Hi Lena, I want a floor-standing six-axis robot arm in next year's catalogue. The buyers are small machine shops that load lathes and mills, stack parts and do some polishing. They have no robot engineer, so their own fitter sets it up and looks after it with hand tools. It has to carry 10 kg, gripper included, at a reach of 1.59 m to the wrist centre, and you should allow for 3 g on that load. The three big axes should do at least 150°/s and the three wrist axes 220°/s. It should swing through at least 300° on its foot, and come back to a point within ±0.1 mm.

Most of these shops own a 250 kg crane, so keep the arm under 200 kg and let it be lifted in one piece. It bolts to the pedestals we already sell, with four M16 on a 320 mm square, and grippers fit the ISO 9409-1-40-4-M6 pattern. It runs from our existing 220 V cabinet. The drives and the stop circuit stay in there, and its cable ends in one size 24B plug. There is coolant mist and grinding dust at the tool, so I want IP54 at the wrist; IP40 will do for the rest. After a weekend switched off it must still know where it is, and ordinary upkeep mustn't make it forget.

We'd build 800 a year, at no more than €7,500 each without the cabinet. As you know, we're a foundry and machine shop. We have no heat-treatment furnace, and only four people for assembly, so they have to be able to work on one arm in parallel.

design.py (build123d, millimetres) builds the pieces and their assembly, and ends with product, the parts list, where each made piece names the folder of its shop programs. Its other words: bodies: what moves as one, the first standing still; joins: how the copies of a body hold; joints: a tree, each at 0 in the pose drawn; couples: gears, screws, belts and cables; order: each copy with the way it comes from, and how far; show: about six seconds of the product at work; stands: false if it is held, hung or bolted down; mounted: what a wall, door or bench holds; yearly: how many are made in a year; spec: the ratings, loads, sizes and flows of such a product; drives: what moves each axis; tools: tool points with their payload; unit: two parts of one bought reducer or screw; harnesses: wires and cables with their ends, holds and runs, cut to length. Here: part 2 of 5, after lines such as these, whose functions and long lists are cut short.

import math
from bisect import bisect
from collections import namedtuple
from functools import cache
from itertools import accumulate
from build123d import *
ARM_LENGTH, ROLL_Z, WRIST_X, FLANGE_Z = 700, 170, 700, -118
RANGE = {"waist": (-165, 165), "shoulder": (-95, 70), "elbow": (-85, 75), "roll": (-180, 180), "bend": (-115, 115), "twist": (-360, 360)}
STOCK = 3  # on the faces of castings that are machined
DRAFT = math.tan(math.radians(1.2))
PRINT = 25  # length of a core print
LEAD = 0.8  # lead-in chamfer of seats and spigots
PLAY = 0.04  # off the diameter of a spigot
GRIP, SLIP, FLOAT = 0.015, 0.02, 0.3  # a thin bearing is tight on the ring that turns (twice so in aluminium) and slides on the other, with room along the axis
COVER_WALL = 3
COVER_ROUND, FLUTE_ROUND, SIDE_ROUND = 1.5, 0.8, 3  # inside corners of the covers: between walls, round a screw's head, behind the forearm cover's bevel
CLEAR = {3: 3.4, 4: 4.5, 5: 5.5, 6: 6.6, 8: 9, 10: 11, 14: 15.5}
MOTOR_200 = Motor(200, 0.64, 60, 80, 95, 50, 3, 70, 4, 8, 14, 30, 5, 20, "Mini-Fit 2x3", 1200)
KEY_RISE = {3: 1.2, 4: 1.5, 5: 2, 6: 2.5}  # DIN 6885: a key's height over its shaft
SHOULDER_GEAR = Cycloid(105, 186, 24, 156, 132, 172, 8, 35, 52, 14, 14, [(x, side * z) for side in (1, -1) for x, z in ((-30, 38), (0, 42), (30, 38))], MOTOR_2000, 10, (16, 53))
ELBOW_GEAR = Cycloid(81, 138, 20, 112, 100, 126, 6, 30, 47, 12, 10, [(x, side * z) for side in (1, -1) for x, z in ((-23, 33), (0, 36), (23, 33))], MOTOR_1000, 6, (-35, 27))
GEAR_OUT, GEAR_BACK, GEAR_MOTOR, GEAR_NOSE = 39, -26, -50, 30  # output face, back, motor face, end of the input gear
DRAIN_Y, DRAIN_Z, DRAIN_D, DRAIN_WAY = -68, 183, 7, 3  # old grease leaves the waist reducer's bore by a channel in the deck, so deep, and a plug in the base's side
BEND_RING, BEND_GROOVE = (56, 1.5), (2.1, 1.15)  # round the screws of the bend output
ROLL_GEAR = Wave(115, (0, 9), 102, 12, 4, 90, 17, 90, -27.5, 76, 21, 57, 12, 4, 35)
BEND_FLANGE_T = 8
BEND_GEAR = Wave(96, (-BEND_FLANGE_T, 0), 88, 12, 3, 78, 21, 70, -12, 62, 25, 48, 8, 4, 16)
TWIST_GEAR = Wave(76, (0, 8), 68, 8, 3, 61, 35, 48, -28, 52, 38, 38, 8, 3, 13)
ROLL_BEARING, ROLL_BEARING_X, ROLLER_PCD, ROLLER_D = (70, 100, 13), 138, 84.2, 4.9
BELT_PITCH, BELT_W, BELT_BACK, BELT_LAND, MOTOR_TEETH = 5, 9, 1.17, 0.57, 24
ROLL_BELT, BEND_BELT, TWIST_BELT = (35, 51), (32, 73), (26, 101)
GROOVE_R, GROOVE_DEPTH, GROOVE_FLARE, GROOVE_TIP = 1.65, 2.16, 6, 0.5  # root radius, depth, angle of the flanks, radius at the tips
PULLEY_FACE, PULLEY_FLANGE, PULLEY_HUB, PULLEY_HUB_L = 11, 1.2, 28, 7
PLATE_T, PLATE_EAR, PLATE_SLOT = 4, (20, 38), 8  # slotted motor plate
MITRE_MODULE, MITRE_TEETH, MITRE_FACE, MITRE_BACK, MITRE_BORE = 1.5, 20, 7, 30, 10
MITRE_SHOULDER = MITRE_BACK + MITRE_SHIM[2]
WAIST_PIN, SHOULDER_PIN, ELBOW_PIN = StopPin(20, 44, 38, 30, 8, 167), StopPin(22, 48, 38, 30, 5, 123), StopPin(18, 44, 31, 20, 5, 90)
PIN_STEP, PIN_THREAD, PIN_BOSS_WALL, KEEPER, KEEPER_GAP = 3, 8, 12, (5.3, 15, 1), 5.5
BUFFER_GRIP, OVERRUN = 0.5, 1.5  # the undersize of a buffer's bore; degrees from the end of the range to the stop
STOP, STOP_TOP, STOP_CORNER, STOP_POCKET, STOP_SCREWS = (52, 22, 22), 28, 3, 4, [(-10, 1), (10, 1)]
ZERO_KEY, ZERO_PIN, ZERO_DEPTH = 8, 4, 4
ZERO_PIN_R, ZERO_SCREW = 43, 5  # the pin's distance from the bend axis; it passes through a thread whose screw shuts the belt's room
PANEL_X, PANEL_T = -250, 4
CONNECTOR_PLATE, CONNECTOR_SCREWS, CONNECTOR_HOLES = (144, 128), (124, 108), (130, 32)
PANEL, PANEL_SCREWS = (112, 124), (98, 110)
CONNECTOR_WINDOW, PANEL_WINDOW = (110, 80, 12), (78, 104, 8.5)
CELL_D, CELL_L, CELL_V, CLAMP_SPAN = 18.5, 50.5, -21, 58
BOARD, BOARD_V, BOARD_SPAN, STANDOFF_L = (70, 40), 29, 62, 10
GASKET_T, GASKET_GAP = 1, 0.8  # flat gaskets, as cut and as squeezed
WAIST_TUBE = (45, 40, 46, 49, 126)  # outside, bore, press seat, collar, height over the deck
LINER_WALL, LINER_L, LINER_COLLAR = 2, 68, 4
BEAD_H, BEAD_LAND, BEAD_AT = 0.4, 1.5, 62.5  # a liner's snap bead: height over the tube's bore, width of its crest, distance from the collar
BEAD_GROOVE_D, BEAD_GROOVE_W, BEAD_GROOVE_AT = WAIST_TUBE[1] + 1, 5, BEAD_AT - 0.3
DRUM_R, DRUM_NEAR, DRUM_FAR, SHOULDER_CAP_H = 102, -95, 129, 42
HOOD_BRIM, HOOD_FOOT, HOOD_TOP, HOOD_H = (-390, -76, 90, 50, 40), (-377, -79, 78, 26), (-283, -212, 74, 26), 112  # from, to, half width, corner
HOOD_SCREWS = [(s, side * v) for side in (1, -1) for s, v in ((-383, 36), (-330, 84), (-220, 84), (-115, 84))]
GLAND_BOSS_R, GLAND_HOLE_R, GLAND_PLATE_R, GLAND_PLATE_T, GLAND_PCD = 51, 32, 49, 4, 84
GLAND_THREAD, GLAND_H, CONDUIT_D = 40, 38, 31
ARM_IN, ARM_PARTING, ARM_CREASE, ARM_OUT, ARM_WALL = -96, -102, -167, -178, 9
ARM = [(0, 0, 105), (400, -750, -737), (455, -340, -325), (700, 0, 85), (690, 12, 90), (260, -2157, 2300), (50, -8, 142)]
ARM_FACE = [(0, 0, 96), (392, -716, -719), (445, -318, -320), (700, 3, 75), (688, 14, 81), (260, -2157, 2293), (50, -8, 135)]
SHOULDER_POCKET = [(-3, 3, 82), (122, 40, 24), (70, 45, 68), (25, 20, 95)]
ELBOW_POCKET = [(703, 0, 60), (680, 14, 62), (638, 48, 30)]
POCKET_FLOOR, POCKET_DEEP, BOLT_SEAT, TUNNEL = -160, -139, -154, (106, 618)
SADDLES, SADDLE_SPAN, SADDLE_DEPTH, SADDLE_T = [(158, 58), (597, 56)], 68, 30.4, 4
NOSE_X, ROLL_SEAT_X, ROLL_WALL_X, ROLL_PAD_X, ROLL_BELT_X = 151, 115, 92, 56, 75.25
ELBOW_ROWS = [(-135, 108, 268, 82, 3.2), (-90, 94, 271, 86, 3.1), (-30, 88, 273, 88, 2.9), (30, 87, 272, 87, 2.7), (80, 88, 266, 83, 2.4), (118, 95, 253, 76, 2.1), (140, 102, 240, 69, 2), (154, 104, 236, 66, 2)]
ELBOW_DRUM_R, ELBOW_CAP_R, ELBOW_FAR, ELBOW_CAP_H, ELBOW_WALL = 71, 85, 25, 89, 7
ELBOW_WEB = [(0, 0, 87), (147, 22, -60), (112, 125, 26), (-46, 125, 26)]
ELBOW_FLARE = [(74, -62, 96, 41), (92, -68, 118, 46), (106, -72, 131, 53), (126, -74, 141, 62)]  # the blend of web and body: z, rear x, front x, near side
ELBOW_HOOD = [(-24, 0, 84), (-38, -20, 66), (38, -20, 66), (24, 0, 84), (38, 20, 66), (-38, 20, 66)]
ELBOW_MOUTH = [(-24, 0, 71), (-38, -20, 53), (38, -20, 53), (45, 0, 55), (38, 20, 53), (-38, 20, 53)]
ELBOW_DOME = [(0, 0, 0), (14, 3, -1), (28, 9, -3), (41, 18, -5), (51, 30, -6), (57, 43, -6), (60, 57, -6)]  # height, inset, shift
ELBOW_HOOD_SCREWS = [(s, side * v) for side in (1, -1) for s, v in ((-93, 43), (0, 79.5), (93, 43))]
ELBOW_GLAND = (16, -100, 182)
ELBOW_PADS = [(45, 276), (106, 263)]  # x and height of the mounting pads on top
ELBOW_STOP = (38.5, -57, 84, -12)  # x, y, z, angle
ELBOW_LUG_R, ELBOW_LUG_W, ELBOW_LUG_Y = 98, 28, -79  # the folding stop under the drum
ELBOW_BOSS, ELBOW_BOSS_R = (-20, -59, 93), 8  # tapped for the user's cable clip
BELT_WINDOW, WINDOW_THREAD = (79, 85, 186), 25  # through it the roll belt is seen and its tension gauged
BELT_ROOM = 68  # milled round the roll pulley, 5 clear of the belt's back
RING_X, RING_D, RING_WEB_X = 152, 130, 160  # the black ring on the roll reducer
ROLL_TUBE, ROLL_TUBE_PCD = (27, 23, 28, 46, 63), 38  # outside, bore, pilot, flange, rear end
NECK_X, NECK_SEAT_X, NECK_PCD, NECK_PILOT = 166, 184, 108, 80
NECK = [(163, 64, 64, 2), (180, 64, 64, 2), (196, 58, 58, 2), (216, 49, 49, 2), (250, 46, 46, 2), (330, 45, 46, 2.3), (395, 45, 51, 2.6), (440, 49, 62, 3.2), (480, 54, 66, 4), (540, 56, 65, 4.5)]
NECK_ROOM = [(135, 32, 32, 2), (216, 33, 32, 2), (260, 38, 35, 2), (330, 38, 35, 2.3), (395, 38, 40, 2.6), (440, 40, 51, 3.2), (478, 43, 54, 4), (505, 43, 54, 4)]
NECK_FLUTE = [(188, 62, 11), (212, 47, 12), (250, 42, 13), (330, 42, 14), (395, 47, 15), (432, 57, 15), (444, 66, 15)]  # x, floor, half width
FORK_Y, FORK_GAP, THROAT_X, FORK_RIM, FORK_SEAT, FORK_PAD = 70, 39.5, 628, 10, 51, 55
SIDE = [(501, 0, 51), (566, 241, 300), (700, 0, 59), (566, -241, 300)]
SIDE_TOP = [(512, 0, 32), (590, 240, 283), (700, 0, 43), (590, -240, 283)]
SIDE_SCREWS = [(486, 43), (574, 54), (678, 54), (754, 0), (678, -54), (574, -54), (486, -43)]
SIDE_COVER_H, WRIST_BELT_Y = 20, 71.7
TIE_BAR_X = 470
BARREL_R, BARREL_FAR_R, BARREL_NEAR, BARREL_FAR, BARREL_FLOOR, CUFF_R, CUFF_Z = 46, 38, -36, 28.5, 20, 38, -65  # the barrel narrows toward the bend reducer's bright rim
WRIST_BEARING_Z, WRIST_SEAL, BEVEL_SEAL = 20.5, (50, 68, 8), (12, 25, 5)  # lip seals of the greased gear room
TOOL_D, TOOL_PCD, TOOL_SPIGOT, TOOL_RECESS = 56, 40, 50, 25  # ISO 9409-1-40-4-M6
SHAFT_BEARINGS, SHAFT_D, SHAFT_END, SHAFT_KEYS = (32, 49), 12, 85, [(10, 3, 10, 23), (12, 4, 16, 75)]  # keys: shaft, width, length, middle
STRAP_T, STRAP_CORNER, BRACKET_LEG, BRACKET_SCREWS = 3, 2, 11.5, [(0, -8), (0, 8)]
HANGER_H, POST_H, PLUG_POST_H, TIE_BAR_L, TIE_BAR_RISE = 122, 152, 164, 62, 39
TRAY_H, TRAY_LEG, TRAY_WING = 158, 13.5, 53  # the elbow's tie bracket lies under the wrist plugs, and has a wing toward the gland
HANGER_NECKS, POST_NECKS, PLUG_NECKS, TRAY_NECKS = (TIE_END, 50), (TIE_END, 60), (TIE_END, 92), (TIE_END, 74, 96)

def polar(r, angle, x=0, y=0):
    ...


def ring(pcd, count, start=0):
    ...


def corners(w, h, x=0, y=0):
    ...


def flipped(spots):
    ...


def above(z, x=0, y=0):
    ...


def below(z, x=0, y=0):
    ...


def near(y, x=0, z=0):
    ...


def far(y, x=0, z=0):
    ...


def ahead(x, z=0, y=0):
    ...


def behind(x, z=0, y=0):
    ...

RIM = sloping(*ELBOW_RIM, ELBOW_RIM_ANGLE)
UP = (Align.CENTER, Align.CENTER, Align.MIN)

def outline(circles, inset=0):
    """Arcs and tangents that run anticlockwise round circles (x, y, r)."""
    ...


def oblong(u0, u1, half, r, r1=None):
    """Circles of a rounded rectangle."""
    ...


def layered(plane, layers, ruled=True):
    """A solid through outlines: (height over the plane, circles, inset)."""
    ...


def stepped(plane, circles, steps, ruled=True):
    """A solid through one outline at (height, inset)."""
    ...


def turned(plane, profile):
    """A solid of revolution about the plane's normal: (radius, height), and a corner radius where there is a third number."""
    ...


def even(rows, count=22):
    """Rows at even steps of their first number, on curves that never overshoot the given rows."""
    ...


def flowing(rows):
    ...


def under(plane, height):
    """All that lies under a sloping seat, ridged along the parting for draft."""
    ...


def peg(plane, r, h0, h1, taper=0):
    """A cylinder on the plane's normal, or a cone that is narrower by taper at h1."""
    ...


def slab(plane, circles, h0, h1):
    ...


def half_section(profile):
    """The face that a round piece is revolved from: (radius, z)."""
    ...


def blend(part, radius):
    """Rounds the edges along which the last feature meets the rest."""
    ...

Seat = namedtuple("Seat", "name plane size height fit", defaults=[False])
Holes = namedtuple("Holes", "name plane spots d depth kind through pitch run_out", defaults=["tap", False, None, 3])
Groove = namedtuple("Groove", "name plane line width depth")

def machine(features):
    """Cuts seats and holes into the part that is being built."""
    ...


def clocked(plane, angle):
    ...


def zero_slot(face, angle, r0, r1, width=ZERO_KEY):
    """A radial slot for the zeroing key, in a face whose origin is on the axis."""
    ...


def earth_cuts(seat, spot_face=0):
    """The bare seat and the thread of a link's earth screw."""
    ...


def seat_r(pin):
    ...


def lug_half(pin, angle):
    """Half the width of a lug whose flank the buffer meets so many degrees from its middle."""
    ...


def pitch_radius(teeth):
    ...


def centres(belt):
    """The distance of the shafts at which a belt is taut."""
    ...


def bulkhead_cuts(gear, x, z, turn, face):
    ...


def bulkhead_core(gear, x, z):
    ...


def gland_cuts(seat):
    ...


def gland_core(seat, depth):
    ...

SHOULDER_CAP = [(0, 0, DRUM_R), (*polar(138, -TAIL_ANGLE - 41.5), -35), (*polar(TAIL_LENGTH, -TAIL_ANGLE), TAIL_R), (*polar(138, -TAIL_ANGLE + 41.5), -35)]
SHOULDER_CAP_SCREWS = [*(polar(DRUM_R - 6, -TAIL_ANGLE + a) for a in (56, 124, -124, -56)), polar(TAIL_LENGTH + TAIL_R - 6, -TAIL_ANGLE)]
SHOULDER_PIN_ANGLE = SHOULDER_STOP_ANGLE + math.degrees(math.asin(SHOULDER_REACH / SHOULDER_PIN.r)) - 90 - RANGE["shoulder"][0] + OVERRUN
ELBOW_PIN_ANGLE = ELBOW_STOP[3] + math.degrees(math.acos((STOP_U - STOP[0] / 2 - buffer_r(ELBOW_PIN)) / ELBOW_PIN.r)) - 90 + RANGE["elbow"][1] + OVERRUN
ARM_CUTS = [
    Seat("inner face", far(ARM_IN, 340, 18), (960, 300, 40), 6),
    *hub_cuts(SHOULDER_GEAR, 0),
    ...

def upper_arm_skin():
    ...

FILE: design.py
@cache
def upper_arm_cores():
    with BuildPart() as core:
        add(layered(near(0), [(ARM_WALL - ARM_IN, ARM, ARM_WALL + 4), (ARM_WALL + 4 - ARM_IN, ARM, ARM_WALL), (-ARM_CREASE - 6, ARM, ARM_WALL + 1), (-ARM_OUT - ARM_WALL, ARM_FACE, 4)]))
        add(slab(near(0), oblong(*TUNNEL, 200, 1), 0, 200), mode=Mode.INTERSECT)
        for pocket in (SHOULDER_POCKET, ELBOW_POCKET):
            add(stepped(near(0), pocket, [(-POCKET_DEEP, 6), (4 - POCKET_DEEP, 2), (-ARM_OUT, 0), (PRINT - ARM_OUT, 2)]))
        for x, r in ((-70, 132), (ARM_LENGTH + 50, 101)):  # floors that the reducers are screwed to
            add(peg(near(0, x), r + 27, -POCKET_DEEP - 1, -POCKET_FLOOR, 27), mode=Mode.SUBTRACT)
        boss = [(*polar(SHOULDER_PIN.r, SHOULDER_PIN_ANGLE - turn), seat_r(SHOULDER_PIN) + PIN_BOSS_WALL + 2) for turn in (0, 16)]  # of the stop pin; it runs into the front wall
        add(stepped(near(0), boss, [(-ARM_IN, 0), (SHOULDER_PIN.seat + 7 - ARM_IN, 5)]), mode=Mode.SUBTRACT)
    rooms = [turned(far(ARM_IN, x), [(0, 7 - GEAR_OUT), (r - 1, 7 - GEAR_OUT, 4), (r, 2), (r - 2, PRINT), (0, PRINT)]) for r, x in ((SHOULDER_GEAR.flange / 2 - 2, 0), (ELBOW_GEAR.flange / 2 - 2, ARM_LENGTH))]
    return [core.part, *rooms]


def make_upper_arm():
    with BuildPart() as arm:
        add(upper_arm_skin())
        add(upper_arm_cores(), mode=Mode.SUBTRACT)
        machine(ARM_CUTS)
    return arm.part


# ---- Elbow housing
ROLL_MOTOR_Z = ROLL_Z + centres(ROLL_BELT)
ROLL_EARS = [(side * PLATE_EAR[1], ROLL_MOTOR_Z - PLATE_EAR[0]) for side in (-1, 1)]
ELBOW_GLAND_SEAT = clocked(near(ELBOW_GLAND[1], ELBOW_GLAND[0], ELBOW_GLAND[2]), 0)
ELBOW_STOP_SEAT = clocked(near(ELBOW_STOP[1], ELBOW_STOP[0], ELBOW_STOP[2]), ELBOW_STOP[3])
ELBOW_BRACKET = clocked(behind(ROLL_PAD_X, 132), 90)
ELBOW_CAP_SCREWS = flipped(ring(2 * ELBOW_CAP_R - 13, 3, 50))
ELBOW_MOTOR_TURN = 90
ELBOW_EARTH, ELBOW_BOSS_SEAT, WINDOW_SEAT = behind(ROLL_PAD_X, ROLL_EARS[0][1], -53), near(ELBOW_BOSS[1], *ELBOW_BOSS[::2]), far(BELT_WINDOW[1], *BELT_WINDOW[::2])
ELBOW_LUG_HALF = lug_half(ELBOW_PIN, 180 - ELBOW_PIN_ANGLE + RANGE["elbow"][0] - OVERRUN)
ELBOW_CUTS = [
    *bulkhead_cuts(ELBOW_GEAR, 0, 0, ELBOW_MOTOR_TURN, 130),
    *gland_cuts(ELBOW_GLAND_SEAT),
    Seat("seat of the stop block", ELBOW_STOP_SEAT, (66, 27, 8), 6),
    Holes("stop block", ELBOW_STOP_SEAT, STOP_SCREWS, 8, 20, run_out=2),
    zero_slot(near(ELBOW_LUG_Y), -90, ELBOW_DRUM_R + 4, ELBOW_LUG_R + 5),
    Holes("user's boss", ELBOW_BOSS_SEAT, [(0, 0)], 6, 10),
    Seat("seat of the window plug", WINDOW_SEAT, WINDOW_THREAD + 17, 6),
    Seat("belt window", WINDOW_SEAT.offset(-52), WINDOW_THREAD - 1.5, 52),
    Holes("window plug", WINDOW_SEAT, [(0, 0)], WINDOW_THREAD, 16, "tap", False, 1.5),
    Seat("rim of the drum", far(ELBOW_FAR), 2 * ELBOW_CAP_R + 3, 6),
    Holes("elbow cap", far(ELBOW_FAR), ELBOW_CAP_SCREWS, 4, 9),
    Seat("nose", ahead(NOSE_X, ROLL_Z), 160, 8),
    Seat("face of the roll reducer", ahead(ROLL_SEAT_X, ROLL_Z), ROLL_GEAR.flange + 2, NOSE_X - ROLL_SEAT_X),
    Seat("pilot of the roll reducer", ahead(ROLL_WALL_X - 7, ROLL_Z), ROLL_GEAR.back, ROLL_SEAT_X - ROLL_WALL_X + 7, True),
    zero_slot(ahead(NOSE_X, ROLL_Z), 0, RING_D / 2 - 11, RING_D / 2 + 7),
    Holes("roll case screws", ahead(ROLL_SEAT_X, ROLL_Z), ring(ROLL_GEAR.pcd, ROLL_GEAR.count), 4, 13),
    *(Seat("pad of the motor plate", behind(ROLL_PAD_X, z, y), (46, 46, 20.5), 6) for y, z in ROLL_EARS),
    Holes("motor plate", behind(ROLL_PAD_X), ROLL_EARS, 5, 13),
    *earth_cuts(ELBOW_EARTH),
    Seat("pad of the tie bracket", behind(ROLL_PAD_X, ELBOW_BRACKET.origin.Z + 13), (64, 44, 20.5), 6),
    Holes("tie bracket", ELBOW_BRACKET, BRACKET_SCREWS, 4, 9),
    Seat("room of the belt", behind(ROLL_WALL_X - 6, ROLL_Z), BELT_ROOM, ROLL_WALL_X - ROLL_PAD_X - 3),
    Seat("seat of the hood", RIM, (270, 230, 40), 8),
    Holes("hood", RIM, ELBOW_HOOD_SCREWS, 4, 8),
    *(Holes("user's pad", above(top, x), [(0, -24), (0, 24)], 5, 6) for x, top in ELBOW_PADS),
]


@cache
def elbow_housing_skin():
    with BuildPart(mode=Mode.PRIVATE) as web:
        add(stepped(near(0), ELBOW_WEB, [(-ELBOW_FAR - 2, 0.7), (0, 0), (44, 16)]))
        fillet(web.faces().sort_by(Axis.Y)[0].edges(), 12)
    with BuildPart() as elbow:
        add(flowing(ELBOW_ROWS))
        x, y, z = ELBOW_GLAND
        add(layered(near(0), [(50, [(x, z, 66), (x + 78, z - 6, 32)], 0), (STOCK - y, [(x, z, GLAND_BOSS_R), (x + 4, z, GLAND_BOSS_R - 2)], 0)]))
        blend(elbow, 8)
        add(stepped(RIM, ELBOW_HOOD, [(-36, 20), (-14, -0.5), (10, -0.5)]))
        add(under(RIM, 2), mode=Mode.INTERSECT)
        add(web.part)
        add(layered(Plane.XY, [(z, [(x0 + 8, 4, 8), (x0 + 36, 30 - side, 30), (x1 - 44, 36 - side, 36), (x1 - 12, 4, 8)], 0) for z, x0, x1, side in ELBOW_FLARE], ruled=False))
        add(turned(near(0), [(0, 2), (ELBOW_CAP_R - 1.5, 2), (ELBOW_DRUM_R + 1.1, 48, 80), (ELBOW_DRUM_R, STOCK - DRUM_NEAR), (0, STOCK - DRUM_NEAR)]))
        add(stepped(ELBOW_STOP_SEAT, oblong(-29, 29, 12.5, 6), [(-40, -10), (2, 0)]))
        add(stepped(clocked(near(0, ELBOW_LUG_W / 2 - ELBOW_LUG_HALF), -90), oblong(60, ELBOW_LUG_R, ELBOW_LUG_W / 2, 4), [(0, -1.7), (-ELBOW_LUG_Y, 0)]))  # stop lug
        add(peg(ELBOW_BOSS_SEAT, ELBOW_BOSS_R + 2, -40, 0, 2))
        add(peg(WINDOW_SEAT, WINDOW_THREAD / 2 + 8, -14, 2, 2))
        for x, top in ELBOW_PADS:
            add(stepped(near(0, x, top - 13), oblong(-11, 11, 13, 4), [(-33, 0.8), (0, 0), (33, 0.8)]))
    return elbow.part


@cache
def elbow_housing_cores():
    wall = ELBOW_WALL
    with BuildPart() as core:
        add(flowing([(x, z0 + wall, z1 - wall, half - wall, n) for x, z0, z1, half, n in ELBOW_ROWS]))
        add(under(RIM, -14) & peg(ahead(0, ROLL_Z), 150, -200, ROLL_WALL_X), mode=Mode.INTERSECT)
        add(slab(RIM, ELBOW_MOUTH, -18, PRINT))
        add(gland_core(ELBOW_GLAND_SEAT, 40))
        for y, z in ROLL_EARS:  # ribs for the motor plate
            add(slab(ahead(0, z, 1.6 * y), oblong(-29, 29, 12, 5), ROLL_PAD_X - STOCK, ROLL_SEAT_X), mode=Mode.SUBTRACT)
        add(slab(ahead(0, 109), oblong(-16, 16, 30.5, 5), ROLL_PAD_X - STOCK, ROLL_SEAT_X), mode=Mode.SUBTRACT)
        add(turned(ahead(0, ROLL_Z), [(0, ROLL_WALL_X - 4), (42, ROLL_WALL_X - 4), (42, ROLL_SEAT_X + STOCK), (55.5, ROLL_SEAT_X + STOCK, 3), (55.5, NOSE_X + PRINT), (0, NOSE_X + PRINT)]))
        add(turned(far(0), [(0, DRUM_NEAR - GEAR_MOTOR + STOCK), (65.5, DRUM_NEAR - GEAR_MOTOR + STOCK, 3), (70, ELBOW_FAR + 2), (68, ELBOW_FAR + PRINT), (0, ELBOW_FAR + PRINT)]))
        add(slab(above(0, 0, -7), oblong(-48, 52, 23, 12), 20, 115))  # cable way between the two rooms
        add(bulkhead_core(ELBOW_GEAR, 0, 0))
    return [core.part]


def make_elbow_housing():
    with BuildPart() as elbow:
        add(elbow_housing_skin())
        add(elbow_housing_cores(), mode=Mode.SUBTRACT)
        machine(ELBOW_CUTS)
    return elbow.part


# ---- Forearm
BEND_MOTOR_X, TWIST_MOTOR_X = WRIST_X - centres(BEND_BELT), WRIST_X - centres(TWIST_BELT)
NECK_SCREWS, NECK_DOWEL = ring(NECK_PCD, 6, 30), [(-NECK_PCD / 2, 0)]
FOREARM_EARTH, BEND_ZERO = near(0.5 - FORK_SEAT - STOCK, THROAT_X + 11), [(0, -ZERO_PIN_R)]


def fork_cuts(side, motor_x, count):
    face = (lambda y, *at: far(y, *at)) if side > 0 else (lambda y, *at: near(-y, *at))
    ear_x, ear_z = motor_x + PLATE_EAR[0], PLATE_EAR[1]
    return [
        Seat("rim of the cover", face(FORK_Y, 605), (350, 150, 40), 6),
        Seat("seat of the flange", face(FORK_SEAT, WRIST_X), BEND_GEAR.flange + 1.4, 6),
        Seat("bore of the fork", face(FORK_GAP - 1, WRIST_X), BEND_GEAR.front, FORK_SEAT - FORK_GAP + 1, True),
        Seat("pads of the motor plate", face(FORK_PAD, ear_x + 1), (34, 90, 8), FORK_Y - FORK_PAD),
        Holes("flange screws", face(FORK_SEAT, WRIST_X), ring(BEND_GEAR.pcd, count), 3, 8.7, run_out=2),
        Holes("motor plate", face(FORK_PAD, ear_x), [(0, -ear_z), (0, ear_z)], 5, 12, "tap", True),
        Holes("cover", face(FORK_Y), SIDE_SCREWS, 4, 9),
    ]


FOREARM_CUTS = [
    *fork_cuts(1, BEND_MOTOR_X, BEND_GEAR.count),
    *fork_cuts(-1, TWIST_MOTOR_X, 6),
    Seat("pad of the tie bar", near(-FORK_PAD, TIE_BAR_X + 2), (22, 34, 6), FORK_Y - FORK_PAD),
    Holes("tie bar", near(-FORK_PAD, TIE_BAR_X), BRACKET_SCREWS, CLEAR[3], 9, "drill", True),
    Holes("zero pin", near(-FORK_SEAT, WRIST_X), BEND_ZERO, ZERO_PIN, FORK_SEAT - FORK_GAP, "ream", True),
    *earth_cuts(FOREARM_EARTH, 1),
    *(Seat("scallop of a neck screw", Plane((NECK_SEAT_X + 30, *polar(46.4, angle)), (1, 0, 0), (0, *polar(1, angle))), (60, 24, 4), 19) for angle in range(30, 390, 60)),
    Seat("rear face", behind(NECK_X), 150, 8),
    Seat("pilot of the roll ring", behind(NECK_X + 5), NECK_PILOT, 5, True),
    Holes("neck screws", behind(NECK_X), NECK_SCREWS, CLEAR[8], NECK_SEAT_X - NECK_X, "drill", True),
    Holes("neck dowel", behind(NECK_X), [(-u, v) for u, v in NECK_DOWEL], 6, 9, "ream"),
]


@cache
def forearm_skin():
    with BuildPart() as forearm:
        add(flowing([(x, -high, high, half, n) for x, high, half, n in NECK]))
        add(stepped(near(0), SIDE, [(-FORK_Y - 2, 0), (0, -1.5), (FORK_Y + 2, 0)]))
        blend(forearm, 5)
        for side in (1, -1):
            add(Solid.make_loft([ahead(x, 0, side * (y + 20)) * outline(oblong(-20, 20, half, 9)) for x, y, half in even(NECK_FLUTE, 16)]), mode=Mode.SUBTRACT)
    return forearm.part


@cache
def forearm_cores():
    with BuildPart() as core:
        add(stepped(near(0), SIDE, [(-FORK_Y - PRINT, FORK_RIM + 2), (-FORK_Y - 2, FORK_RIM), (FORK_Y + 2, FORK_RIM), (FORK_Y + PRINT, FORK_RIM + 2)]))
        add(stepped(near(0), SIDE, [(-44, FORK_RIM + 1), (-38, 6), (38, 6), (44, FORK_RIM + 1)]))
        add(flowing([(x, -high, high, half, n) for x, high, half, n in NECK_ROOM]))
        add(slab(near(0), oblong(THROAT_X - 6, 800, 100, 1), -FORK_SEAT - STOCK, FORK_SEAT + STOCK), mode=Mode.SUBTRACT)
        for face, x in ((far(0), BEND_MOTOR_X), (near(0), TWIST_MOTOR_X)):  # pads of the motor plates
            for side in (1, -1):
                add(Pos(x + PLATE_EAR[0], 0, side * 52.5) * slab(face, oblong(-11, 11, 20, 4), FORK_PAD - 12, FORK_PAD + STOCK), mode=Mode.SUBTRACT)
        add(slab(near(0), oblong(430, TIE_BAR_X + 7, 14, 4), FORK_PAD - 9, FORK_PAD + STOCK), mode=Mode.SUBTRACT)
        add(stepped(near(0), oblong(THROAT_X, 785, 85, 6), [(-FORK_GAP, 4), (4 - FORK_GAP, 0.8), (0, 0), (FORK_GAP - 4, 0.8), (FORK_GAP, 4)]))  # between the prongs
        add(peg(near(0, WRIST_X), BEND_GEAR.front / 2 - STOCK, -60, 60))
    return [core.part]


def make_forearm():
    with BuildPart() as forearm:
        add(forearm_skin())
        add(forearm_cores(), mode=Mode.SUBTRACT)
        machine(FOREARM_CUTS)
    return forearm.part


# ---- Wrist housing
BEND_OUT_SCREWS = ring(BEND_GEAR.output_pcd, BEND_GEAR.output_count, 22.5)
BEND_OUT_Y = FORK_SEAT - BEND_GEAR.output_z
WRIST_PLUGS, BEND_DOWEL = [above(BARREL_R - 3), behind(3 - BARREL_R)], [(BEND_GEAR.output_pcd / 2, 0)]  # grease inlet and outlet
WRIST_CUTS = [
    Seat("bearing side", near(BARREL_NEAR), 100, 5),
    Seat("seat of the seal", near(BARREL_NEAR + WRIST_SEAL[2]), WRIST_SEAL[1], WRIST_SEAL[2], True),
    Seat("seat of the bearing", near(-WRIST_BEARING_Z), 65 - 2 * GRIP, -BARREL_NEAR - WRIST_SEAL[2] - WRIST_BEARING_Z, True),
    zero_slot(near(BARREL_NEAR), 180, BEND_GEAR.pcd / 2 - 4, BARREL_R + 4, ZERO_PIN),
    Seat("gear room", near(BARREL_FLOOR), 60, BARREL_FLOOR + WRIST_BEARING_Z),
    Seat("reducer side", far(BARREL_FAR), 84, 9),
    Seat("pilot of the bend output", far(BEND_OUT_Y), BEND_GEAR.output, BARREL_FAR - BEND_OUT_Y, True),
    Groove("groove of the output's O-ring", far(BEND_OUT_Y), [(0, 0, sum(BEND_RING) / 2)], *BEND_GROOVE),
    Holes("output screws", far(BEND_OUT_Y), BEND_OUT_SCREWS, CLEAR[4], BEND_OUT_Y - BARREL_FLOOR, "drill", True),
    Holes("output dowel", far(BEND_OUT_Y), BEND_DOWEL, 5, BEND_OUT_Y - BARREL_FLOOR, "ream", True),
    Seat("cuff", below(CUFF_Z), 100, 6),
    Seat("pilot of the twist reducer", below(-34), TWIST_GEAR.back, -34 - CUFF_Z, True),
    Seat("way of the mitre gear", below(-22), 35, 12),
    Holes("twist case screws", below(CUFF_Z), ring(TWIST_GEAR.pcd, TWIST_GEAR.count), 3, 8.7, run_out=2),
    zero_slot(below(CUFF_Z), 157.5, CUFF_R - 6, CUFF_R + 4, ZERO_PIN),
    *(Holes("seat of a grease plug", seat.offset(5), [(0, 0)], 14, 5, "spot") for seat in WRIST_PLUGS),
    *(Holes("grease port", seat, [(0, 0)], 8, 14, "tap", True, 1) for seat in WRIST_PLUGS),
]

@cache
def wrist_housing_skin():
    with BuildPart() as wrist:
        add(turned(far(0), [(0, BARREL_NEAR - 2), (BARREL_R, BARREL_NEAR - 2, 6), (BARREL_R + 1, 0), (BARREL_FAR_R, BARREL_FAR + 2, 3), (0, BARREL_FAR + 2)]))
        add(turned(Plane.XY, [(0, CUFF_Z - 2), (CUFF_R, CUFF_Z - 2), (CUFF_R, CUFF_Z + 3), (CUFF_R - 1, CUFF_Z + 14, 10), (32, -18), (0, -18)]))
    return wrist.part


@cache
def wrist_housing_cores():
    with BuildPart() as core:
        add(turned(near(0), [(0, 2 - BARREL_FLOOR), (27.5, 2 - BARREL_FLOOR, 3), (27.5, 2 - BARREL_NEAR), (26, PRINT - BARREL_NEAR), (0, PRINT - BARREL_NEAR)]))
        add(turned(below(0), [(0, 0), (14, 0), (14, 36), (21.5, 36, 2), (21.5, PRINT - CUFF_Z), (0, PRINT - CUFF_Z)]))
    return [core.part]


def make_wrist_housing():
    with BuildPart() as wrist:
        add(wrist_housing_skin())
        add(wrist_housing_cores(), mode=Mode.SUBTRACT)
        machine(WRIST_CUTS)
    return wrist.part


# ======== Moulded covers: a skin less its room, each screw at the foot of a flute or, on the waist hood, in the brim ========

COVER_LUG = 4  # thickness under a screw's head


def flute(slot, height):
    with BuildPart(mode=Mode.PRIVATE) as way:
        add(stepped(Plane.XY, slot, [(COVER_LUG, 0), (height + 5, -DRAFT * height)]))
        fillet(way.faces().sort_by(Axis.Z)[0].edges(), FLUTE_ROUND)
    return way.part


def fluted(skin, room, rim, screws, height, root=COVER_ROUND):
    """Skin and room of a cover, with a flute for each screw and the wall carried round it."""
    edge = outline(rim)
    with BuildPart() as outside:
        add(skin)
        ways = [(Vector(spot), (edge.closest_points(Vertex(*spot, 0))[0] - Vector(spot)).normalized()) for spot in screws]
        slots = [[(at.X, at.Y, 4.5), ((at + way * 14).X, (at + way * 14).Y, 5.5)] for at, way in ways]
        add([flute(slot, height) for slot in slots], mode=Mode.SUBTRACT)
    with BuildPart() as inside:
        add(room)
        add([stepped(Plane.XY, slot, [(-2, 0.6 - COVER_WALL), (height + 5, 0.4 - COVER_WALL - DRAFT * height)]) for slot in slots], mode=Mode.SUBTRACT)
        fillet(inside.edges(Select.NEW).filter_by_position(Axis.Z, 0.5, height), root)
    return outside.part, inside.part, screws


def cup(rim, height, corner, inset=0):
    with BuildPart() as body:
        add(stepped(Plane.XY, rim, [(-bool(inset), inset), (height - inset, inset + 0.035 * height)]))
        fillet(body.faces().sort_by(Axis.Z)[-1].edges(), corner - inset)
    return body.part


@cache
def waist_hood_form():
    def hood(inset):
        rows = [(h, oblong(s0 + 1.3 * inset, s1 - 1.6 * inset, half - inset, r - inset), 0) for h, (s0, s1, half, r) in ((0, HOOD_FOOT), (HOOD_H, HOOD_TOP))]
        with BuildPart() as body:
            add(layered(Plane.XY, rows))
            split(bisect_by=above(HOOD_H - 0.5 - inset), keep=Keep.BOTTOM)
            fillet(body.faces().sort_by(Axis.Z)[-1].edges(), 9 - inset)
        return body.part

    with BuildPart() as skin:
        add(stepped(Plane.XY, oblong(*HOOD_BRIM), [(0, 0), (COVER_LUG, 0.3)]))
        add(hood(0))
        fillet(skin.faces().filter_by_position(Axis.Z, COVER_LUG - 0.1, COVER_LUG + 0.1)[0].inner_wires()[0].edges(), COVER_ROUND)
    return skin.part, hood(COVER_WALL), HOOD_SCREWS


@cache
def shoulder_cap_form():
    return fluted(cup(SHOULDER_CAP, SHOULDER_CAP_H, 7), cup(SHOULDER_CAP, SHOULDER_CAP_H, 7, COVER_WALL), SHOULDER_CAP, SHOULDER_CAP_SCREWS, SHOULDER_CAP_H)


@cache
def elbow_cap_form():
    rim = [(0, 0, ELBOW_CAP_R)]
    return fluted(cup(rim, ELBOW_CAP_H, 7), cup(rim, ELBOW_CAP_H, 7, COVER_WALL), rim, ELBOW_CAP_SCREWS, ELBOW_CAP_H)


@cache
def elbow_hood_form():
    def dome(wall):
        rows = []
        for k, (h, inset, shift) in enumerate(ELBOW_DOME):
            (h0, i0, _), (h1, i1, _) = ELBOW_DOME[max(k - 1, 0)], ELBOW_DOME[min(k + 1, len(ELBOW_DOME) - 1)]
            lean = math.atan2(i1 - i0, h1 - h0)
            rows.append((h - wall * math.sin(lean), [(s + shift, v, r) for s, v, r in ELBOW_HOOD], inset + wall * math.cos(lean)))
        return layered(Plane.XY, rows, ruled=False)

    return fluted(dome(0), dome(COVER_WALL), ELBOW_HOOD, ELBOW_HOOD_SCREWS, ELBOW_DOME[-1][0])


@cache
def forearm_cover_form():
    wall = COVER_WALL - 0.5
    skin = layered(Plane.XY, [(0, SIDE, 0.3), (8, SIDE, 0.6), (SIDE_COVER_H, SIDE_TOP, 0)])
    with BuildPart() as room:
        add(layered(Plane.XY, [(-1, SIDE, 0.2 + wall), (8 - 0.5 * wall, SIDE, 0.6 + wall), (SIDE_COVER_H - wall, SIDE_TOP, 0.35 * wall)]))
        fillet([edge for edge in room.edges() if edge.center().Z > 0 and edge.bounding_box().size.Z < 0.1], SIDE_ROUND)
    return fluted(skin, room.part, SIDE, SIDE_SCREWS, SIDE_COVER_H, 0.4 * wall)


def cover_pins(screws):
    return [peg(above(0, u, v), CLEAR[4] / 2 + 0.1, -1, COVER_LUG + 1, 0.15) for u, v in screws]


def cover(skin, room, screws):
    with BuildPart() as shell:
        add(skin)
        add(room, mode=Mode.SUBTRACT)
        add(cover_pins(screws), mode=Mode.SUBTRACT)
    return shell.part


def make_waist_hood():
    return cover(*waist_hood_form())


def make_shoulder_cap():
    return cover(*shoulder_cap_form())


def make_elbow_cap():
    return cover(*elbow_cap_form())


def make_elbow_hood():
    return cover(*elbow_hood_form())


def make_forearm_cover():
    return cover(*forearm_cover_form())


# ======== Turned and milled pieces. Profiles are (radius, z): the outside upward, then the bore downward ========

# The roll bearing's inner ring is clamped between the hub and the black ring, and its outer ring between a seat on the reducer's flange and a cap
HUB_X, SEAT_X = ROLL_SEAT_X + ROLL_GEAR.output_z, ROLL_SEAT_X + ROLL_GEAR.flange_z[1]
CLAMP_GAP = 0.5  # hub and cap end short of the bearing's faces, so that their screws squeeze its rings
HUB_COLLAR, HUB_L, HUB_R, HUB_BORE = ROLL_BEARING_X - HUB_X, ROLL_BEARING_X + ROLL_BEARING[2] - CLAMP_GAP - HUB_X, 40, 44
SEAT_L, SEAT_SUNK = ROLL_BEARING_X - SEAT_X, 4.5  # the seat is ground to the measured stand-out of its reducer, hub and bearing, so that the two bearings don't strain each other
CAP_R, CAP_L, CAP_SUNK, CAP_SCREWS = 58, ROLL_BEARING[2] + 3, 3.2, ring(108, 12, 15)  # the cap has no pilot, and centres itself on the bearing
RING_T, RING_WEB, RING_BOSS, RING_RECESS = NECK_X - RING_X, RING_WEB_X - RING_X, HUB_X + HUB_L + CLAMP_GAP - RING_X, ROLL_BEARING_X + CAP_L + 1 - RING_X
RING_SPIGOT, NECK_SPIGOT = (HUB_BORE - PLAY) / 2, (NECK_PILOT - PLAY) / 2
ROLL_RING = [(RING_SPIGOT - 0.5, RING_BOSS - 3), (RING_SPIGOT, RING_BOSS - 2.5), (RING_SPIGOT, RING_BOSS), (HUB_R, RING_BOSS), (HUB_R, 0), (RING_D / 2 - 0.5, 0), (RING_D / 2, 0.5),
             (RING_D / 2, RING_T - 0.5), (RING_D / 2 - 0.5, RING_T), (NECK_SPIGOT, RING_T), (NECK_SPIGOT, RING_T + 3.5), (NECK_SPIGOT - 0.5, RING_T + 4),
             (34, RING_T + 4), (34, RING_WEB), (ROLL_TUBE[2] / 2 + 0.5, RING_WEB), (ROLL_TUBE[2] / 2, RING_WEB - 0.5), (ROLL_TUBE[2] / 2, RING_BOSS - 3)]
ROLL_OUT_SCREWS, ROLL_TUBE_SCREWS = ring(ROLL_GEAR.output_pcd, ROLL_GEAR.output_count), ring(ROLL_TUBE_PCD, 3, 15)
ROLL_RING_CUTS = [
    Holes("output screws", above(RING_WEB), ROLL_OUT_SCREWS, CLEAR[4], RING_WEB - RING_BOSS, "drill", True),
    Holes("neck screws", above(RING_T), NECK_SCREWS, 8, RING_T, "tap", True),
    Holes("neck dowel", above(RING_T), NECK_DOWEL, 6, 7, "ream"),
    Holes("guard tube", above(RING_WEB), ROLL_TUBE_SCREWS, 3, 7),
    Groove("room of the bearing's cap", below(0), [(0, 0, CAP_R - 8)], 18, RING_RECESS),
    zero_slot(below(0), 0, RING_D / 2 - 8, RING_D / 2 + 7),
]
ROLL_HUB = [(HUB_R, -3), (HUB_R, HUB_COLLAR), ((ROLL_BEARING[0] - SLIP) / 2, HUB_COLLAR), ((ROLL_BEARING[0] - SLIP) / 2, HUB_L - 0.5), (ROLL_BEARING[0] / 2 - 0.5, HUB_L),
            (HUB_BORE / 2 + 0.5, HUB_L), (HUB_BORE / 2, HUB_L - 0.5), (HUB_BORE / 2, 0), (ROLL_GEAR.output / 2, 0), (ROLL_GEAR.output / 2, -2.5), (ROLL_GEAR.output / 2 + 0.5, -3)]
ROLL_HUB_CUTS = [Holes("output screws", above(HUB_L), ROLL_OUT_SCREWS, CLEAR[4], HUB_L, "drill", True)]
BEARING_SEAT = [(ROLL_GEAR.flange / 2 - 0.3, 0), (ROLL_GEAR.flange / 2, 0.3), (ROLL_GEAR.flange / 2, SEAT_L), (ROLL_GEAR.front / 2, SEAT_L), (ROLL_GEAR.front / 2, 0.5), (ROLL_GEAR.front / 2 + 0.5, 0)]
BEARING_SEAT_CUTS = [
    Holes("seats of the case screws", above(SEAT_L), ring(ROLL_GEAR.pcd, ROLL_GEAR.count), 7.6, SEAT_SUNK, "spot"),
    Holes("case screws", above(SEAT_L - SEAT_SUNK), ring(ROLL_GEAR.pcd, ROLL_GEAR.count), CLEAR[4], SEAT_L - SEAT_SUNK, "drill", True),
    Holes("cap screws", above(SEAT_L), CAP_SCREWS, 3, 8.5),
]
BEARING_CAP = [(CAP_R, CLAMP_GAP), (CAP_R, CAP_L - 0.3), (CAP_R - 0.3, CAP_L), (ROLL_GEAR.front / 2, CAP_L), (ROLL_GEAR.front / 2, ROLL_BEARING[2]),
               (ROLL_BEARING[1] / 2, ROLL_BEARING[2]), (ROLL_BEARING[1] / 2, CLAMP_GAP + 0.5), (ROLL_BEARING[1] / 2 + 0.5, CLAMP_GAP)]
BEARING_CAP_CUTS = [Holes("seats of the screws", above(CAP_L), CAP_SCREWS, 6, CAP_SUNK, "spot"), Holes("screws", above(CAP_L - CAP_SUNK), CAP_SCREWS, CLEAR[3], CAP_L - CAP_SUNK, "drill", True)]


def turned_and_milled(profile, cuts):
    with BuildPart() as piece:
        revolve(half_section(profile), Axis.Z)
        machine(cuts)
    return piece.part


def make_roll_ring():
    return turned_and_milled(ROLL_RING, ROLL_RING_CUTS)


def make_roll_hub():
    return turned_and_milled(ROLL_HUB, ROLL_HUB_CUTS)


def make_roll_bearing_seat():
    return turned_and_milled(BEARING_SEAT, BEARING_SEAT_CUTS)


def make_roll_bearing_cap():
    return turned_and_milled(BEARING_CAP, BEARING_CAP_CUTS)


TOOL_T = CUFF_Z - TWIST_GEAR.output_z - FLANGE_Z
TOOL_FLANGE = [(TOOL_D / 2, -2), (TOOL_D / 2, TOOL_T - 6.5), (TOOL_D / 2 - 0.5, TOOL_T - 6), ((TOOL_SPIGOT - PLAY / 2) / 2, TOOL_T - 6), ((TOOL_SPIGOT - PLAY / 2) / 2, TOOL_T - 0.5), ((TOOL_SPIGOT - PLAY / 2) / 2 - 0.5, TOOL_T),
               (TOOL_RECESS / 2 + 0.5, TOOL_T), (TOOL_RECESS / 2, TOOL_T - 0.5), (TOOL_RECESS / 2, TOOL_T - 6), (9, TOOL_T - 6), (9, 0), (TWIST_GEAR.output / 2, 0), (TWIST_GEAR.output / 2, -1.7), (TWIST_GEAR.output / 2 + 0.3, -2)]
TWIST_OUT_SCREWS, TWIST_DOWEL = ring(TWIST_GEAR.output_pcd, TWIST_GEAR.output_count, 22.5), [(-TWIST_GEAR.output_pcd / 2, 0)]
TOOL_FLANGE_CUTS = [
    Holes("seats of the output screws", above(TOOL_T), TWIST_OUT_SCREWS, 6, 6, "spot"),
    Holes("output screws", above(TOOL_T - 6), TWIST_OUT_SCREWS, CLEAR[TWIST_GEAR.output_screw], TOOL_T - 6, "drill", True),
    Holes("output dowel", above(TOOL_T), TWIST_DOWEL, 4, TOOL_T, "ream", True),
    Holes("tool screws", above(TOOL_T), ring(TOOL_PCD, 4, 45), 6, TOOL_T, "tap", True),
    Holes("tool dowel", above(TOOL_T), [(TOOL_PCD / 2, 0)], 6, 7, "ream"),
]


def make_tool_flange():
    with BuildPart() as flange:
        revolve(half_section(TOOL_FLANGE), Axis.Z)
        machine(TOOL_FLANGE_CUTS)
    return flange.part


# The carrier holds the bevel shaft, and its nose carries the wrist; z runs from the wrist centre toward the near cover
CARRIER_END, CLIP_Z, CARRIER_NOSE = 63.5, SHAFT_BEARINGS[1] + 6, (WRIST_SEAL[0] - SLIP) / 2
BEVEL_CARRIER = [(CARRIER_NOSE - 0.6, WRIST_BEARING_Z - 1), (CARRIER_NOSE, WRIST_BEARING_Z + 0.5), (CARRIER_NOSE, FORK_GAP + 1), ((BEND_GEAR.front - PLAY) / 2 - 0.5, FORK_GAP + 1), ((BEND_GEAR.front - PLAY) / 2, FORK_GAP + 1.5),
                 ((BEND_GEAR.front - PLAY) / 2, FORK_SEAT), (BEND_GEAR.flange / 2, FORK_SEAT), (BEND_GEAR.flange / 2, FORK_SEAT + BEND_FLANGE_T), (18, FORK_SEAT + BEND_FLANGE_T), (18, CARRIER_END),
                 (BEVEL_SEAL[1] / 2 + 0.4, CARRIER_END), (BEVEL_SEAL[1] / 2, CARRIER_END - 0.7), (BEVEL_SEAL[1] / 2, CARRIER_END - BEVEL_SEAL[2]), (12, CARRIER_END - BEVEL_SEAL[2] - 0.3),
                 (12, SHAFT_BEARINGS[0]), (11.3, SHAFT_BEARINGS[0]), (11.3, MITRE_BACK + 0.5), (13, MITRE_BACK + 0.5), (13, WRIST_BEARING_Z - 1)]
# Both circlips lie against the outer flanks of their grooves, and the spacer is faced until the shaft has no end play
CARRIER_GROOVE = (25.2, CLIP_Z - 0.1, 1.3)  # DIN 472 24 x 1.2: diameter, z, width
BEVEL_CARRIER_CUTS = [
    Holes("flange screws", above(FORK_SEAT + BEND_FLANGE_T), ring(BEND_GEAR.pcd, 6), CLEAR[3], BEND_FLANGE_T, "drill", True),
    Holes("way of the zero pin", above(FORK_SEAT + BEND_FLANGE_T), BEND_ZERO, ZERO_SCREW, BEND_FLANGE_T, "tap", True),
    Holes("way of the set screw", ahead(CARRIER_NOSE, MITRE_BACK - 6), [(0, 0)], CLEAR[4], 14, "drill", True),
]


def make_bevel_carrier():
    d, z, width = CARRIER_GROOVE
    with BuildPart() as carrier:
        revolve(half_section(BEVEL_CARRIER), Axis.Z)
        with Locations((0, 0, z)):
            Cylinder(d / 2, width, align=UP, mode=Mode.SUBTRACT)
        machine(BEVEL_CARRIER_CUTS)
    return carrier.part


BEVEL_SHAFT = [(0, 14), (4.5, 14), (MITRE_BORE / 2 - 0.01, 14.5), (MITRE_BORE / 2 - 0.01, MITRE_SHOULDER), (7.5, MITRE_SHOULDER), (7.5, SHAFT_BEARINGS[0]), (SHAFT_D / 2 + 0.003, SHAFT_BEARINGS[0]), (SHAFT_D / 2 + 0.003, CLIP_Z + 0.2),
               (SHAFT_D / 2 - 0.01, CLIP_Z + 0.8), (SHAFT_D / 2 - 0.01, SHAFT_END - 0.5), (5.5, SHAFT_END), (0, SHAFT_END)]
SHAFT_GROOVE = (11.5, CLIP_Z - 0.1, 1.1)  # DIN 471 12 x 1


def make_bevel_shaft():
    d, z, width = SHAFT_GROOVE
    with BuildPart() as shaft:
        revolve(half_section(BEVEL_SHAFT), Axis.Z)
        revolve(half_section([(d / 2, z), (SHAFT_D, z), (SHAFT_D, z + width), (d / 2, z + width)]), Axis.Z, mode=Mode.SUBTRACT)
        for seat, key, length, middle in SHAFT_KEYS:
            with BuildSketch(ahead(seat / 2 + KEY_RISE[key] - key, middle)):
                SlotOverall(length, key, rotation=90)
            extrude(amount=key, mode=Mode.SUBTRACT)
    return shaft.part


SPACER_L = SHAFT_BEARINGS[1] - SHAFT_BEARINGS[0] - 6
BEARING_SPACER = [(7.3, 0), (7.5, 0.2), (7.5, SPACER_L - 0.2), (7.3, SPACER_L), (6.05, SPACER_L), (6.05, 0)]  # between the inner rings


def make_bearing_spacer():
    with BuildPart() as spacer:
        revolve(half_section(BEARING_SPACER), Axis.Z)
    return spacer.part


WAIST_GUARD = [(WAIST_TUBE[2] / 2 - 0.5, -15), (WAIST_TUBE[2] / 2 + 0.04, -13), (WAIST_TUBE[2] / 2 + 0.04, -DRAIN_WAY), (WAIST_TUBE[3] / 2, -DRAIN_WAY), (WAIST_TUBE[3] / 2, 0), (WAIST_TUBE[0] / 2, 2),
               (WAIST_TUBE[0] / 2, WAIST_TUBE[4] - 3), (WAIST_TUBE[0] / 2 - 1, WAIST_TUBE[4]), (WAIST_TUBE[1] / 2 + 0.8, WAIST_TUBE[4]), (WAIST_TUBE[1] / 2, WAIST_TUBE[4] - 0.8), (WAIST_TUBE[1] / 2, -14.2), (WAIST_TUBE[1] / 2 + 0.8, -15)]
BEAD_GROOVES = [(BEAD_GROOVE_D, z, BEAD_GROOVE_W) for z in (WAIST_GUARD[0][1] + BEAD_GROOVE_AT, WAIST_TUBE[4] - BEAD_GROOVE_AT - BEAD_GROOVE_W)]


def make_waist_guard_tube():
    with BuildPart() as tube:
        revolve(half_section(WAIST_GUARD), Axis.Z)
        with Locations(*((0, 0, z) for _, z, _ in BEAD_GROOVES)):
            Cylinder(BEAD_GROOVE_D / 2, BEAD_GROOVE_W, align=UP, mode=Mode.SUBTRACT)
    return tube.part


# A liner in each end of the waist's steel tube lets the wires glide; the bead at its tip snaps into a groove
LINER_R, LINER_BORE = WAIST_TUBE[1] / 2, WAIST_TUBE[1] / 2 - LINER_WALL
WAIST_LINER = [(LINER_R - 0.6, -LINER_L), (LINER_R + BEAD_H, -BEAD_AT - BEAD_LAND), (LINER_R + BEAD_H, -BEAD_AT), (LINER_R - 0.1, -BEAD_AT),
               (LINER_R - 0.1, -25), (LINER_R + 0.045, -24), (LINER_R + 0.045, 0), (LINER_R + 2, 0), (LINER_R + 2, LINER_COLLAR),
               (LINER_BORE + 3, LINER_COLLAR), (LINER_BORE + 1, LINER_COLLAR - 1), (LINER_BORE, LINER_COLLAR - 3), (LINER_BORE, 0.5 - LINER_L), (LINER_BORE + 0.5, -LINER_L)]


def make_waist_liner():
    with BuildPart() as liner:
        revolve(half_section(WAIST_LINER), Axis.Z)
    return liner.part


GUARD_END, GUARD_FLANGE = ROLL_TUBE[4] - RING_WEB_X, 3
ROLL_GUARD = [(ROLL_TUBE[0] / 2 - 0.5, GUARD_END), (ROLL_TUBE[0] / 2, GUARD_END + 0.5), (ROLL_TUBE[0] / 2, -6.5), (ROLL_TUBE[2] / 2 - PLAY, -5.5), (ROLL_TUBE[2] / 2 - PLAY, 0), (ROLL_TUBE[3] / 2, 0), (ROLL_TUBE[3] / 2, GUARD_FLANGE),
              (ROLL_TUBE[1] / 2 + 2, GUARD_FLANGE), (ROLL_TUBE[1] / 2, 0), (ROLL_TUBE[1] / 2, GUARD_END + 2), (ROLL_TUBE[1] / 2 + 0.8, GUARD_END)]
ROLL_GUARD_CUTS = [Holes("flange screws", above(GUARD_FLANGE), ROLL_TUBE_SCREWS, CLEAR[3], GUARD_FLANGE, "drill", True)]


def make_roll_guard_tube():
    with BuildPart() as tube:
        revolve(half_section(ROLL_GUARD), Axis.Z)
        machine(ROLL_GUARD_CUTS)
    return tube.part


ROLL_INPUT_Z, ROLL_INPUT_D, ROLL_INPUT_SCREWS, ROLL_PULLEY_T = -33.5, 42, ring(35.5, 6), 12.5
ROLL_PULLEY_R = pitch_radius(ROLL_BELT[0]) - BELT_LAND
# This pulley has a flange on the reducer's side and the motor's has one on the motor's side, so the belt slides onto both
ROLL_PULLEY = [(24, -5), (24, -PULLEY_FLANGE), (30, -PULLEY_FLANGE), (30, ROLL_PULLEY_T), (14.5, ROLL_PULLEY_T), (14.5, 0), (ROLL_INPUT_D / 2, 0), (ROLL_INPUT_D / 2, -4.5), (ROLL_INPUT_D / 2 + 0.5, -5)]
ROLL_PULLEY_CUTS = [Holes("input screws", above(ROLL_PULLEY_T), ROLL_INPUT_SCREWS, CLEAR[3], ROLL_PULLEY_T, "drill", True)]


def pulley_teeth(teeth):
    """The circles that an HTD 5M pulley's outline runs round: a tip radius, the groove's root, a tip radius, for each groove."""
    r = pitch_radius(teeth) - BELT_LAND
    root, tip = r - GROOVE_DEPTH + GROOVE_R, r - GROOVE_TIP
    half = GROOVE_FLARE + math.degrees(math.asin((GROOVE_R + GROOVE_TIP - polar(root, GROOVE_FLARE)[1]) / tip))
    return [(*polar(radius, 360 * k / teeth + angle), size) for k in range(teeth) for radius, angle, size in ((tip, -half, GROOVE_TIP), (root, 0, -GROOVE_R), (tip, half, GROOVE_TIP))]


def make_roll_pulley():
    with BuildPart() as pulley:
        revolve(half_section(ROLL_PULLEY), Axis.Z)
        with BuildSketch():
            Circle(ROLL_PULLEY_R + 5)
            add(Face(outline(pulley_teeth(ROLL_BELT[0]))), mode=Mode.SUBTRACT)
        extrude(amount=ROLL_PULLEY_T, mode=Mode.SUBTRACT)
        machine(ROLL_PULLEY_CUTS)
    return pulley.part


STOP_HALF = [(STOP[0] / 2 - STOP_CORNER, -STOP[1] / 2), (STOP[0] / 2, STOP_CORNER - STOP[1] / 2), (STOP[0] / 2, 0), (STOP_TOP / 2, STOP[1] / 2)]
STOP_OUTLINE = STOP_HALF + [(-u, v) for u, v in STOP_HALF[::-1]]
STOP_CUTS = [Holes("screws", above(STOP[2]), STOP_SCREWS, CLEAR[8], STOP[2], "drill", True)]


def make_stop_block():
    with BuildPart() as block:
        with BuildSketch():
            Polygon(*STOP_OUTLINE, align=None)
        extrude(amount=STOP[2])
        machine(STOP_CUTS)
    return block.part


def stop_pin_profile(pin):
    """Its seat lies under z = 0."""
    r, seat = pin.d / 2, seat_r(pin) - PLAY / 2
    return [(0, -pin.seat), (seat - 0.5, -pin.seat), (seat, 1.5 - pin.seat), (seat, 0), (r + LEAD, 0), (r, 2 * LEAD), (r, pin.out - 0.5), (r - 0.5, pin.out), (0, pin.out)]


def stop_pin_cuts(pin):
    return [Holes("pulling thread", above(pin.out), [(0, 0)], PIN_THREAD, 10)]


def stop_pin(pin):
    return turned_and_milled(stop_pin_profile(pin), stop_pin_cuts(pin))


def make_waist_stop_pin():
    return stop_pin(WAIST_PIN)


def make_shoulder_stop_pin():
    return stop_pin(SHOULDER_PIN)


def make_elbow_stop_pin():
    return stop_pin(ELBOW_PIN)


# ======== Flat gaskets: the wrist's belt rooms and the base's connector box ========

def frame_line(w, h, r):
    return outline(oblong(-w / 2, w / 2, h / 2, r))


def gasket(outer, inner, screws, d):
    with BuildPart() as sheet:
        with BuildSketch() as shape:
            add(Face(outer, [inner]))
            with Locations(*screws):
                Circle(CLEAR[d] / 2, mode=Mode.SUBTRACT)
        extrude(shape.sketch, GASKET_T)
    return sheet.part


def make_forearm_gasket():
    return gasket(outline(SIDE), outline(SIDE, FORK_RIM), SIDE_SCREWS, 4)


def make_connector_gasket():
    return gasket(frame_line(*CONNECTOR_PLATE, 6), frame_line(*CONNECTOR_WINDOW), corners(*CONNECTOR_SCREWS), 5)


def make_panel_gasket():
    return gasket(frame_line(*PANEL, 4), frame_line(*PANEL_WINDOW), corners(*PANEL_SCREWS), 4)


# ======== Sheet metal ========

def make_gland_plate():
    with BuildPart() as plate:
        Cylinder(GLAND_PLATE_R, GLAND_PLATE_T, align=UP)
        Hole(GLAND_THREAD / 2 + 0.25)
        with PolarLocations(GLAND_PCD / 2, 4):
            Hole(CLEAR[4] / 2)
    return plate.part


MOTOR_PLATE_TAPS = ring(MOTOR_200.pcd, 4, 45)


def make_motor_plate():
    """It is pulled along x with a spring balance to tighten the belt"""
    x, y = PLATE_EAR
    with BuildPart() as plate:
        with BuildSketch() as shape:
            RectangleRounded(MOTOR_200.side, MOTOR_200.side, 7)
            with Locations((x, 0)):
                RectangleRounded(22, 2 * y + 12, 5)
            Circle(MOTOR_200.pilot / 2 + 0.15, mode=Mode.SUBTRACT)
            with Locations((x, y), (x, -y)):
                SlotCenterToCenter(PLATE_SLOT, CLEAR[5], mode=Mode.SUBTRACT)
            with Locations(*MOTOR_PLATE_TAPS):
                Circle(MOTOR_200.screw / 2, mode=Mode.SUBTRACT)
        extrude(shape.sketch, PLATE_T)
    return plate.part


CONNECTOR_TAPS = corners(*CONNECTOR_HOLES)


def make_connector_plate():
    with BuildPart() as plate:
        with BuildSketch():
            RectangleRounded(*CONNECTOR_PLATE, 6)
            RectangleRounded(112, 36, 2, mode=Mode.SUBTRACT)  # cut-out of a size 24B bulkhead housing
            with GridLocations(*CONNECTOR_SCREWS, 2, 2):
                Circle(CLEAR[5] / 2, mode=Mode.SUBTRACT)
            with Locations(*CONNECTOR_TAPS):
                Circle(2, mode=Mode.SUBTRACT)
        extrude(amount=PANEL_T)
    return plate.part


CLAMP_TAPS, BOARD_TAPS = [(side * CLAMP_SPAN / 2, CELL_V) for side in (-1, 1)], [(side * BOARD_SPAN / 2, BOARD_V) for side in (-1, 1)]


def make_battery_panel():
    with BuildPart() as panel:
        with BuildSketch():
            RectangleRounded(*PANEL, 4)
            with GridLocations(*PANEL_SCREWS, 2, 2):
                Circle(CLEAR[4] / 2, mode=Mode.SUBTRACT)
            with Locations(*CLAMP_TAPS, *BOARD_TAPS):
                Circle(1.5, mode=Mode.SUBTRACT)
        extrude(amount=PANEL_T)
    return panel.part


def bent_strip(points, t, width):
    """A strip whose middle line runs through (x, z) points; the inner bend radius is one thickness."""
    with BuildSketch() as side:
        with BuildLine():
            FilletPolyline(*points, radius=1.5 * t)
        trace(line_width=t)
    with BuildPart() as strip:
        extrude(Plane.XZ * side.sketch, width / 2, both=True)
        fillet([strip.edges().sort_by_distance((x, y, z))[0] for x, z in (points[0], points[-1]) for y in (-width / 2, width / 2)], STRAP_CORNER)
    return strip.part


def hat(span, width, depth, t):
    """The middle line of a saddle with its ears on z = 0."""
    half = [(span / 2 + 5, t / 2), ((width + t) / 2, t / 2), ((width + t) / 2, depth + t / 2)]
    return [(-x, z) for x, z in half] + half[::-1]


SADDLE_LINE, SADDLE_W = hat(SADDLE_SPAN, CONDUIT_D + 0.8, SADDLE_DEPTH, SADDLE_T), 16


def make_saddle():
    with BuildPart() as saddle:
        add(bent_strip(SADDLE_LINE, SADDLE_T, SADDLE_W))
        with GridLocations(SADDLE_SPAN, 0, 2, 1):
            Hole(2)
    return saddle.part


CLAMP_T, CLAMP_W, CRADLE = 1, 57, 12  # each cell's back lies in a window
CLAMP_LINE = hat(CLAMP_SPAN, 2 * CELL_D + 1.4, (CELL_D + math.sqrt(CELL_D ** 2 - CRADLE ** 2)) / 2, CLAMP_T)
CLAMP_WINDOWS = [(side * (CELL_D + 0.6) / 2, CRADLE, CELL_L + 0.3) for side in (-1, 1)]


def make_battery_clamp():
    with BuildPart() as clamp:
        add(bent_strip(CLAMP_LINE, CLAMP_T, CLAMP_W))
        with GridLocations(CLAMP_SPAN, 0, 2, 1):
            Hole(CLEAR[3] / 2)
        for x, w, h in CLAMP_WINDOWS:
            with Locations((x, 0)):
                Box(w, h, CELL_D, align=UP, mode=Mode.SUBTRACT)
    return clamp.part


BRACKET_W, TIE_NECK, TIE_SLOT = 28, 10, 8
TRAY_LINE, HANGER_LINE, POST_LINE, PLUG_POST_LINE = [[(-7, STRAP_T / 2), (leg + STRAP_T / 2, STRAP_T / 2), (leg + STRAP_T / 2, height)]
                                                     for leg, height in ((TRAY_LEG, TRAY_H), (BRACKET_LEG, HANGER_H), (BRACKET_LEG, POST_H), (BRACKET_LEG, PLUG_POST_H))]
TIE_BAR_LINE = [(-6, STRAP_T / 2), (12, STRAP_T / 2), (32, TIE_BAR_RISE + STRAP_T / 2), (TIE_BAR_L, TIE_BAR_RISE + STRAP_T / 2)]


def tie_outline(necks, wing=0):
    """What a support's last leg gains and loses: x across it, y from its free end. A wing stands out at the second neck, and ends in a bridge for one more tie."""
    reach = lambda y, side: wing - TIE_NECK if wing and (y, side) == (necks[1], -1) else BRACKET_W
    notches = [Pos(0, y) * Face(outline(oblong(*sorted((side * TIE_NECK / 2, side * reach(y, side))), TIE_SLOT / 2, STRAP_CORNER))) for y in necks for side in (1, -1)]
    return [Pos(0, necks[1]) * Face(outline(oblong(-wing, 0, BRACKET_W / 2, STRAP_CORNER)))] if wing else [], notches


def cable_support(line, hole, necks, wing=0):
    (x0, z0), (x1, z1) = line[-2:]
    leg = Plane((x1, 0, z1), (0, 1, 0), Vector(x1 - x0, 0, z1 - z0).cross(Vector(0, 1, 0)))
    wings, notches = tie_outline(necks, wing)
    with BuildPart() as support:
        add(bent_strip(line, STRAP_T, BRACKET_W))
        for face in wings:
            extrude(leg * face, STRAP_T / 2, both=True)
        for face in notches:
            extrude(leg * face, STRAP_T, both=True, mode=Mode.SUBTRACT)
        with Locations(*BRACKET_SCREWS):
            Hole(hole / 2)
    return support.part


def make_tie_bracket():
    return cable_support(TRAY_LINE, CLEAR[4], TRAY_NECKS, TRAY_WING)
